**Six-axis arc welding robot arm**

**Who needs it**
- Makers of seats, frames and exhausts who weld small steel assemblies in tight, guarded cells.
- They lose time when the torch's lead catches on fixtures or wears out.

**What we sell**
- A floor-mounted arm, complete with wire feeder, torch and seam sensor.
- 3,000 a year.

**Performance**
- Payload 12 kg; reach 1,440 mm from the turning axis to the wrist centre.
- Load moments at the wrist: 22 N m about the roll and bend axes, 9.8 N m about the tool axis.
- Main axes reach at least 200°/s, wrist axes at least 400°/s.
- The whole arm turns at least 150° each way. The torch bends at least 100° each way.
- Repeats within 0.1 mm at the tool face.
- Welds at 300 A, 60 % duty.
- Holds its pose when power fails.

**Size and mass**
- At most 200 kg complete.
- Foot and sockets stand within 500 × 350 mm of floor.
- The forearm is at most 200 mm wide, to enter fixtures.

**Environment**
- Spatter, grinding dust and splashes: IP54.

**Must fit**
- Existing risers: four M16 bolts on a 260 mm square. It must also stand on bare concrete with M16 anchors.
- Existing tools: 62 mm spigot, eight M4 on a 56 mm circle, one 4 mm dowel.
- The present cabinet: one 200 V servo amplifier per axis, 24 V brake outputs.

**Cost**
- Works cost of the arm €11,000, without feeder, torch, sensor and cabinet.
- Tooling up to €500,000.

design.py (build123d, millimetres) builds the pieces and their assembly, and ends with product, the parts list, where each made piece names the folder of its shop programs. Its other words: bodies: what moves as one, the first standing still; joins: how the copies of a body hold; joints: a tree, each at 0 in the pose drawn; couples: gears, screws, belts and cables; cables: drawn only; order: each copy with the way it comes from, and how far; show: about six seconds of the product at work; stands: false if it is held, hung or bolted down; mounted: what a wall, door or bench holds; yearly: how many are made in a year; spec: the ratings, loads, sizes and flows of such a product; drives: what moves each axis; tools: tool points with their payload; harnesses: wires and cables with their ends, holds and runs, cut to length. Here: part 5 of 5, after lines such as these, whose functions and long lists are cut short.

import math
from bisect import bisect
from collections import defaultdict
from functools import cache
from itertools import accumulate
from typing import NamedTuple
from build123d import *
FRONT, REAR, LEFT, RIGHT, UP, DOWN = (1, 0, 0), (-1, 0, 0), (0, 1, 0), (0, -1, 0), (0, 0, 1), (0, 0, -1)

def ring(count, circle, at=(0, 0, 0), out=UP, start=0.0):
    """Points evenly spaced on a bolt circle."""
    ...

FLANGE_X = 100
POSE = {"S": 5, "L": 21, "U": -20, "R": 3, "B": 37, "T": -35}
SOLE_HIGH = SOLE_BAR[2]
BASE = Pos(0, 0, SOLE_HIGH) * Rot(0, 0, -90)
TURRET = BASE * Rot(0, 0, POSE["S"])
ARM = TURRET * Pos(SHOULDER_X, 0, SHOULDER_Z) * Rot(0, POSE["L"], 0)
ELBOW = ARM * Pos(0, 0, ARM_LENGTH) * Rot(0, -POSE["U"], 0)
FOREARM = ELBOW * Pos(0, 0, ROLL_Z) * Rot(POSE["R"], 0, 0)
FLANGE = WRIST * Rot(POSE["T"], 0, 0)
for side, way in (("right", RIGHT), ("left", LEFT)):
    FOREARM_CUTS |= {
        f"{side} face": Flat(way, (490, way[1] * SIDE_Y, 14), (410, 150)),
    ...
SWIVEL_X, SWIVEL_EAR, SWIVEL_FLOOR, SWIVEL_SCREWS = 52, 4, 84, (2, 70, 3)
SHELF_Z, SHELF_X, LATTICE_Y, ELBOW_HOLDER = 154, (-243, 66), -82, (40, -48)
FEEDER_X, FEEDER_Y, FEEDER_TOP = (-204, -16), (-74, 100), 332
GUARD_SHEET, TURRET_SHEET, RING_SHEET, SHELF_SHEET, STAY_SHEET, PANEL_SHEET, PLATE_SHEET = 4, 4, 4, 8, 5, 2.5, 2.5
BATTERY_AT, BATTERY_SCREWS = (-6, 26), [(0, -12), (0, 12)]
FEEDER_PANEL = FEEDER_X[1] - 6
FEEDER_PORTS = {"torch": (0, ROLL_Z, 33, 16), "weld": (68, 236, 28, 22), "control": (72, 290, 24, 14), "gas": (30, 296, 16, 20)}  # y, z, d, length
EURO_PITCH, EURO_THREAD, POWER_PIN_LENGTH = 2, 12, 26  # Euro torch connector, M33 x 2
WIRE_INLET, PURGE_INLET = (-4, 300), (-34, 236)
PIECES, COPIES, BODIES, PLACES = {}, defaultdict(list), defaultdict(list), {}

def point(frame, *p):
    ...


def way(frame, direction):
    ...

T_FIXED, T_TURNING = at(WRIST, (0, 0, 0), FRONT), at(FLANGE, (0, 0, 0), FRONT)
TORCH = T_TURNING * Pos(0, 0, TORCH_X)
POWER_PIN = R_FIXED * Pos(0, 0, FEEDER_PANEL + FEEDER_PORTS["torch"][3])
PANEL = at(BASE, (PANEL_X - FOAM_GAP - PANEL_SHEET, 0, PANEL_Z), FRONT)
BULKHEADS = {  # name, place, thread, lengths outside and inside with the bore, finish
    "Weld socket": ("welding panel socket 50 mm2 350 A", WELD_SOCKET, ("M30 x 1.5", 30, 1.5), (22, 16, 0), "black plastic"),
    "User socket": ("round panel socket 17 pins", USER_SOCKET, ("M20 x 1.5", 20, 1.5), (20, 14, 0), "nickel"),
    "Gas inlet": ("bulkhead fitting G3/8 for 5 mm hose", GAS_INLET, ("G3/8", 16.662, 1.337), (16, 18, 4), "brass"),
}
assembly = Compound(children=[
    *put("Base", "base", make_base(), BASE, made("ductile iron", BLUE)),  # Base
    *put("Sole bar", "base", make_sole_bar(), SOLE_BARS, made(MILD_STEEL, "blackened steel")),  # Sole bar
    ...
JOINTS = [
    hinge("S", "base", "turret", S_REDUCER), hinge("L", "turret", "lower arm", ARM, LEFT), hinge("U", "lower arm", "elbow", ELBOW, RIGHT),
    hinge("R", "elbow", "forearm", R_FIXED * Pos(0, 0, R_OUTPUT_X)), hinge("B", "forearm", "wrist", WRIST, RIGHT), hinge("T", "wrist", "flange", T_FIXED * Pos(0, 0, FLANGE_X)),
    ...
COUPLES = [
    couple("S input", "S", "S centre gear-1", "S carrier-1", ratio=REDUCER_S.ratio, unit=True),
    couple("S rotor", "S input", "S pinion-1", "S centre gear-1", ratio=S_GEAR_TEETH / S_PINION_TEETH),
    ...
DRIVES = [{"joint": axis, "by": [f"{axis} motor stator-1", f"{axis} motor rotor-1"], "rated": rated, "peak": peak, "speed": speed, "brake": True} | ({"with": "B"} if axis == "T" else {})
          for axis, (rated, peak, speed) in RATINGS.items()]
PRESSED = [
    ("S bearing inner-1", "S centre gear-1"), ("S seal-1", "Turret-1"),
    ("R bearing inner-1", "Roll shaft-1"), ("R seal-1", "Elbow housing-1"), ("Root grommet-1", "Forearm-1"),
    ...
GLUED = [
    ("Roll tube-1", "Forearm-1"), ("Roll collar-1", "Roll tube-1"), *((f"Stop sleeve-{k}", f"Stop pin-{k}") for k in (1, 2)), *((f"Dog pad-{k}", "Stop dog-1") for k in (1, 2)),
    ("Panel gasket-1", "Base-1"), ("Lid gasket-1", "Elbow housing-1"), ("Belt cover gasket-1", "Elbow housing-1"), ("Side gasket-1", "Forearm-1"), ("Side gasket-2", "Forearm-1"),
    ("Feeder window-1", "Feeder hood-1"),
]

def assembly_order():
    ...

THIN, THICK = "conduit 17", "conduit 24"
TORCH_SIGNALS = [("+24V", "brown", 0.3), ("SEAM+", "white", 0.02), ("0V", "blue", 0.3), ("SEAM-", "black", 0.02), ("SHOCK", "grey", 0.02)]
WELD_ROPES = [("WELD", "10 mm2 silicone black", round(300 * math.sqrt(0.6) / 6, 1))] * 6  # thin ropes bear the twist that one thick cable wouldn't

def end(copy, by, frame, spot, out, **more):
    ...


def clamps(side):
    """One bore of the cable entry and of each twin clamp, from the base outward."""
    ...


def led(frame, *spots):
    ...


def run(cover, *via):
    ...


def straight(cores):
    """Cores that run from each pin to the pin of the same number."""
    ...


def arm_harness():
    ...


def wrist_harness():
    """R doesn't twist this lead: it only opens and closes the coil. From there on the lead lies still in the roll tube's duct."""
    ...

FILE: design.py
def feeder_end(port, by):
    y, z, _, length = FEEDER_PORTS[port]
    return end("Feeder drive-1", by, ELBOW, (FEEDER_PANEL + length, y, z), FRONT, fitted_in_place=True)


def pin_rings(terminal, *circles):
    """Sets an end's wires on circles (count, across)."""
    face = Plane(terminal["at"], z_dir=terminal["out"]).location
    return terminal | {"pins": {str(n): point(face, *spot) for n, spot in enumerate((spot for circle in circles for spot in ring(*circle)), 1)}}


def weld_harness():
    ends = {key: end(f"{name}-1", by, PANEL, (*BULKHEADS[name][1], BULKHEADS[name][3][1]), UP)
            for key, name, by in (("W", "Weld socket", "screw"), ("C", "User socket", "mould"), ("G", "Gas inlet", "fitting"))}
    ends |= {"FW": feeder_end("weld", "screw"), "FC": feeder_end("control", "M17 12"), "FG": feeder_end("gas", "fitting")}
    ends |= {key: pin_rings(ends[key], (len(WELD_ROPES), 18)) for key in ("W", "FW")}
    window = led(ELBOW, (12, 0, 116), (2, 40, 98))
    runs = [
        ["W", 190, *led(BASE, (-185, 45, 95)), "h1"], ["C", 215, *led(BASE, (-185, 74, 110), (-165, 70, 60)), "h1"], ["G", 200, *led(BASE, (-185, -5, 115), (-165, -5, 70)), "h1"],
        run("sleeve", "h1", 690, *led(BASE, (-36, 18, 50), (2, 9, 110), (0, 9, 262)),
            *led(TURRET, (-30, 2, 318), (-100, -30, 322), (-145, -90, 300), (-115, -145, 292)), "h2"),
        run(THICK, "h2", 630, *led(TURRET, (60, -172, 290), (140, -178, 330), (182, -182, 430), (202, -188, 540), (255, -200, 675)), "h3"),
        run(THICK, "h3", 550, *led(ARM, (29, -214, 480), (25, -215, 590), (50, -190, 695)), "h4"),
        run("sleeve", "h4", 395, *window, *led(ELBOW, (20, 112, 112), (62, 105, 195)), "FW"),
        ["h4", 450, *window, *led(ELBOW, (35, 122, 116), (95, 100, 235)), "FC"],
        ["h4", 485, *window, *led(ELBOW, (40, 108, 112), (85, 70, 250)), "FG"],
    ]
    cores = [("FEED+", "red 0.75 mm2", 4), ("FEED-", "violet 0.75 mm2", 4), ("TACHO", "green", 0.02), ("VALVE", "yellow", 0.3), *TORCH_SIGNALS]
    return {"name": "Weld", "after": "Feeder bracket screw-1", "ends": ends, "holds": clamps(1), "runs": runs,
            "wires": [[net, f"W.{n}", f"FW.{n}", *rest] for n, (net, *rest) in enumerate(WELD_ROPES, 1)],
            "cables": [{"kind": "9x0.14 screened robot cable", "d": 6, "from": "C", "to": "FC", "cores": straight(cores)}, {"kind": "black PTFE hose 5x3", "d": 5, "from": "G", "to": "FG"}]}


def torch_harness():
    """The torch's lead: power ropes and signal wires laid round the wire's steel liner and the gas hose, potted in the swivel and clamped in the plug."""
    leads = WELD_ROPES + [(net, f"AWG20 PTFE {colour}", amps) for net, colour, amps in TORCH_SIGNALS]
    plug = end("Feeder drive-1", f"M40 {len(leads)}", POWER_PIN, (0, 0, POWER_PIN_LENGTH), UP, drawn="Power pin-1", fitted_in_place=True)
    ends = {"F": plug, "T": end("Torch swivel-1", "mould", T_FIXED, (0, 0, SWIVEL_FLOOR), DOWN)}
    return {"name": "Torch", "ends": ends, "runs": [run("sleeve", "F", 738, *led(FOREARM, (200, 0, 4), (440, 0, 4), (600, 0, -20)), "T")],
            "wires": [[net, f"F.{n}", f"T.{n}", *rest] for n, (net, *rest) in enumerate(leads, 1)],
            "cables": [{"kind": "steel spiral wire liner, hose 4x1.5", "d": 4, "from": "F", "to": "T"}, {"kind": "black PTFE hose 5x3", "d": 5, "from": "F", "to": "T"}]}


def sensor_lead():
    ends = {"T": end("Torch mount-1", "lead", TORCH, (37, 0, 22), FRONT), "S": end("Seam sensor-1", "M8 4", TORCH, (19, -80, 22), FRONT)}
    return {"name": "Sensor lead", "ends": ends, "runs": [["T", 120, "S"]],
            "cables": [{"kind": "4x0.14 screened robot cable", "d": 3.8, "from": "T", "to": "S", "cores": straight(TORCH_SIGNALS[:4])}]}


def battery_lead():
    ends = {"pack": end("Battery-1", "lead", PANEL, (*BATTERY_AT, PANEL_SHEET + 26), UP), "J1": {"board": "Battery board-1", "ref": "J1"}}
    return {"name": "Battery lead", "after": "Battery screw-1", "ends": ends, "runs": [["pack", 75, "J1"]],
            "wires": [["PACK1", "pack.1", "J1.1", "AWG24 red", 0.001], ["GND", "pack.2", "J1.2", "AWG24 black", 0.001]]}


def harnesses():
    return [arm_harness(), wrist_harness(), weld_harness(), torch_harness(), sensor_lead(), battery_lead()]


# ================================================================ the product
def posture(seconds, steady=False, **angles):
    return {"move": {axis: angle - POSE[axis] for axis, angle in angles.items()}, "seconds": seconds} | ({"steady": True} if steady else {})


SHOW = [
    posture(1.4, S=-55, L=5, U=-5, R=-25, B=-60, T=40),
    posture(0.8, S=-35, L=28, U=-8, R=-20, B=-45, T=60),
    posture(1.2, True, S=0, L=16, U=-26, R=0, B=-36, T=0),
    posture(1.2, True, S=35, L=28, U=-8, R=20, B=-45, T=-60),
    posture(1.2, S=70, L=-15, U=20, R=90, B=-110, T=-150),
    posture(1.4, **POSE),
]


def passes(body, frame, spot, heading):
    return [body, point(frame, *spot), way(frame, tuple(Vector(heading).normalized()))]


# The liner that brings welding wire from the drum, and the line that blows out the torch; both come from outside the robot, and are only drawn
PURGE_KNOT = (-297, -150, 130)  # two cords hold the purge line to feeder and stay
SUPPLY_LINES = [
    {"d": 18, "finish": "#f0683c plastic", "through": [
        passes("elbow", ELBOW, (FEEDER_X[0] - 14, *WIRE_INLET), REAR), passes("elbow", ELBOW, (-352, -58, 242), (0, -1, -1)),
        passes("elbow", ELBOW, (-215, -104, 189), (1, -0.1, 0)), passes("elbow", ELBOW, (10, -125, 180), (0.3, -1, -0.3)),
        passes("lower arm", ARM, (10, -255, 664), (0, -1, -1)), passes("lower arm", ARM, (10, -289, 540), (0, -0.1, -1)),
        passes("lower arm", ARM, (10, -288, 300), (0, 0.1, -1)), passes("base", BASE, (190, -284, -SOLE_HIGH + 2), (0, -0.15, -1))]},
    {"d": 7, "finish": "#c4dc6a plastic", "through": [
        passes("elbow", ELBOW, (FEEDER_X[0] - 14, *PURGE_INLET), REAR), passes("elbow", ELBOW, (-372, -95, 205), (0, -1, -1)),
        passes("elbow", ELBOW, PURGE_KNOT, (1, -0.3, -0.7)), passes("base", BASE, (100, -380, 790), (0, -1, -0.4)),
        passes("base", BASE, (100, -560, -SOLE_HIGH + 2), DOWN)]},
    *({"d": 3, "finish": "black plastic", "through": [passes("elbow", ELBOW, spot, Vector(anchor) - Vector(PURGE_KNOT)) for spot in (PURGE_KNOT, anchor)]}
      for anchor in ((FEEDER_X[0] - 6, PURGE_INLET[0] - 9, PURGE_INLET[1]), (SHELF_X[0], LATTICE_Y, SHELF_Z - 28))),
]

# It is bolted down, and works inside a guarded cell.
product = {
    "name": "Six-axis arc welding robot, 12 kg, 1440 mm",
    "yearly": 3000,
    "pieces": PIECES,
    "bodies": BODIES,
    "joins": [[*pair, "press"] for pair in PRESSED] + [[*pair, "glue"] for pair in GLUED],
    "joints": JOINTS,
    "couples": COUPLES,
    "drives": DRIVES,
    "tools": [{"on": "Tool flange-1", "at": point(FLANGE, FLANGE_X, 0, 0), "payload_kg": 12}],
    "harnesses": harnesses(),
    "cables": SUPPLY_LINES,
    "order": assembly_order() if PLACES else [],
    "show": SHOW,
    "stands": False,
    "mounted": COPIES["Sole bar"],
    "spec": {"mates": [["Tool flange-1", "PCD 56"], ["Base-1", "holes 260"]], "ip": 54,
             "loads": [{"joint": axis, "newton_metres": moment} for axis, moment in (("R", 22), ("B", 22), ("T", 9.8))],
             "grams": 167000},
}
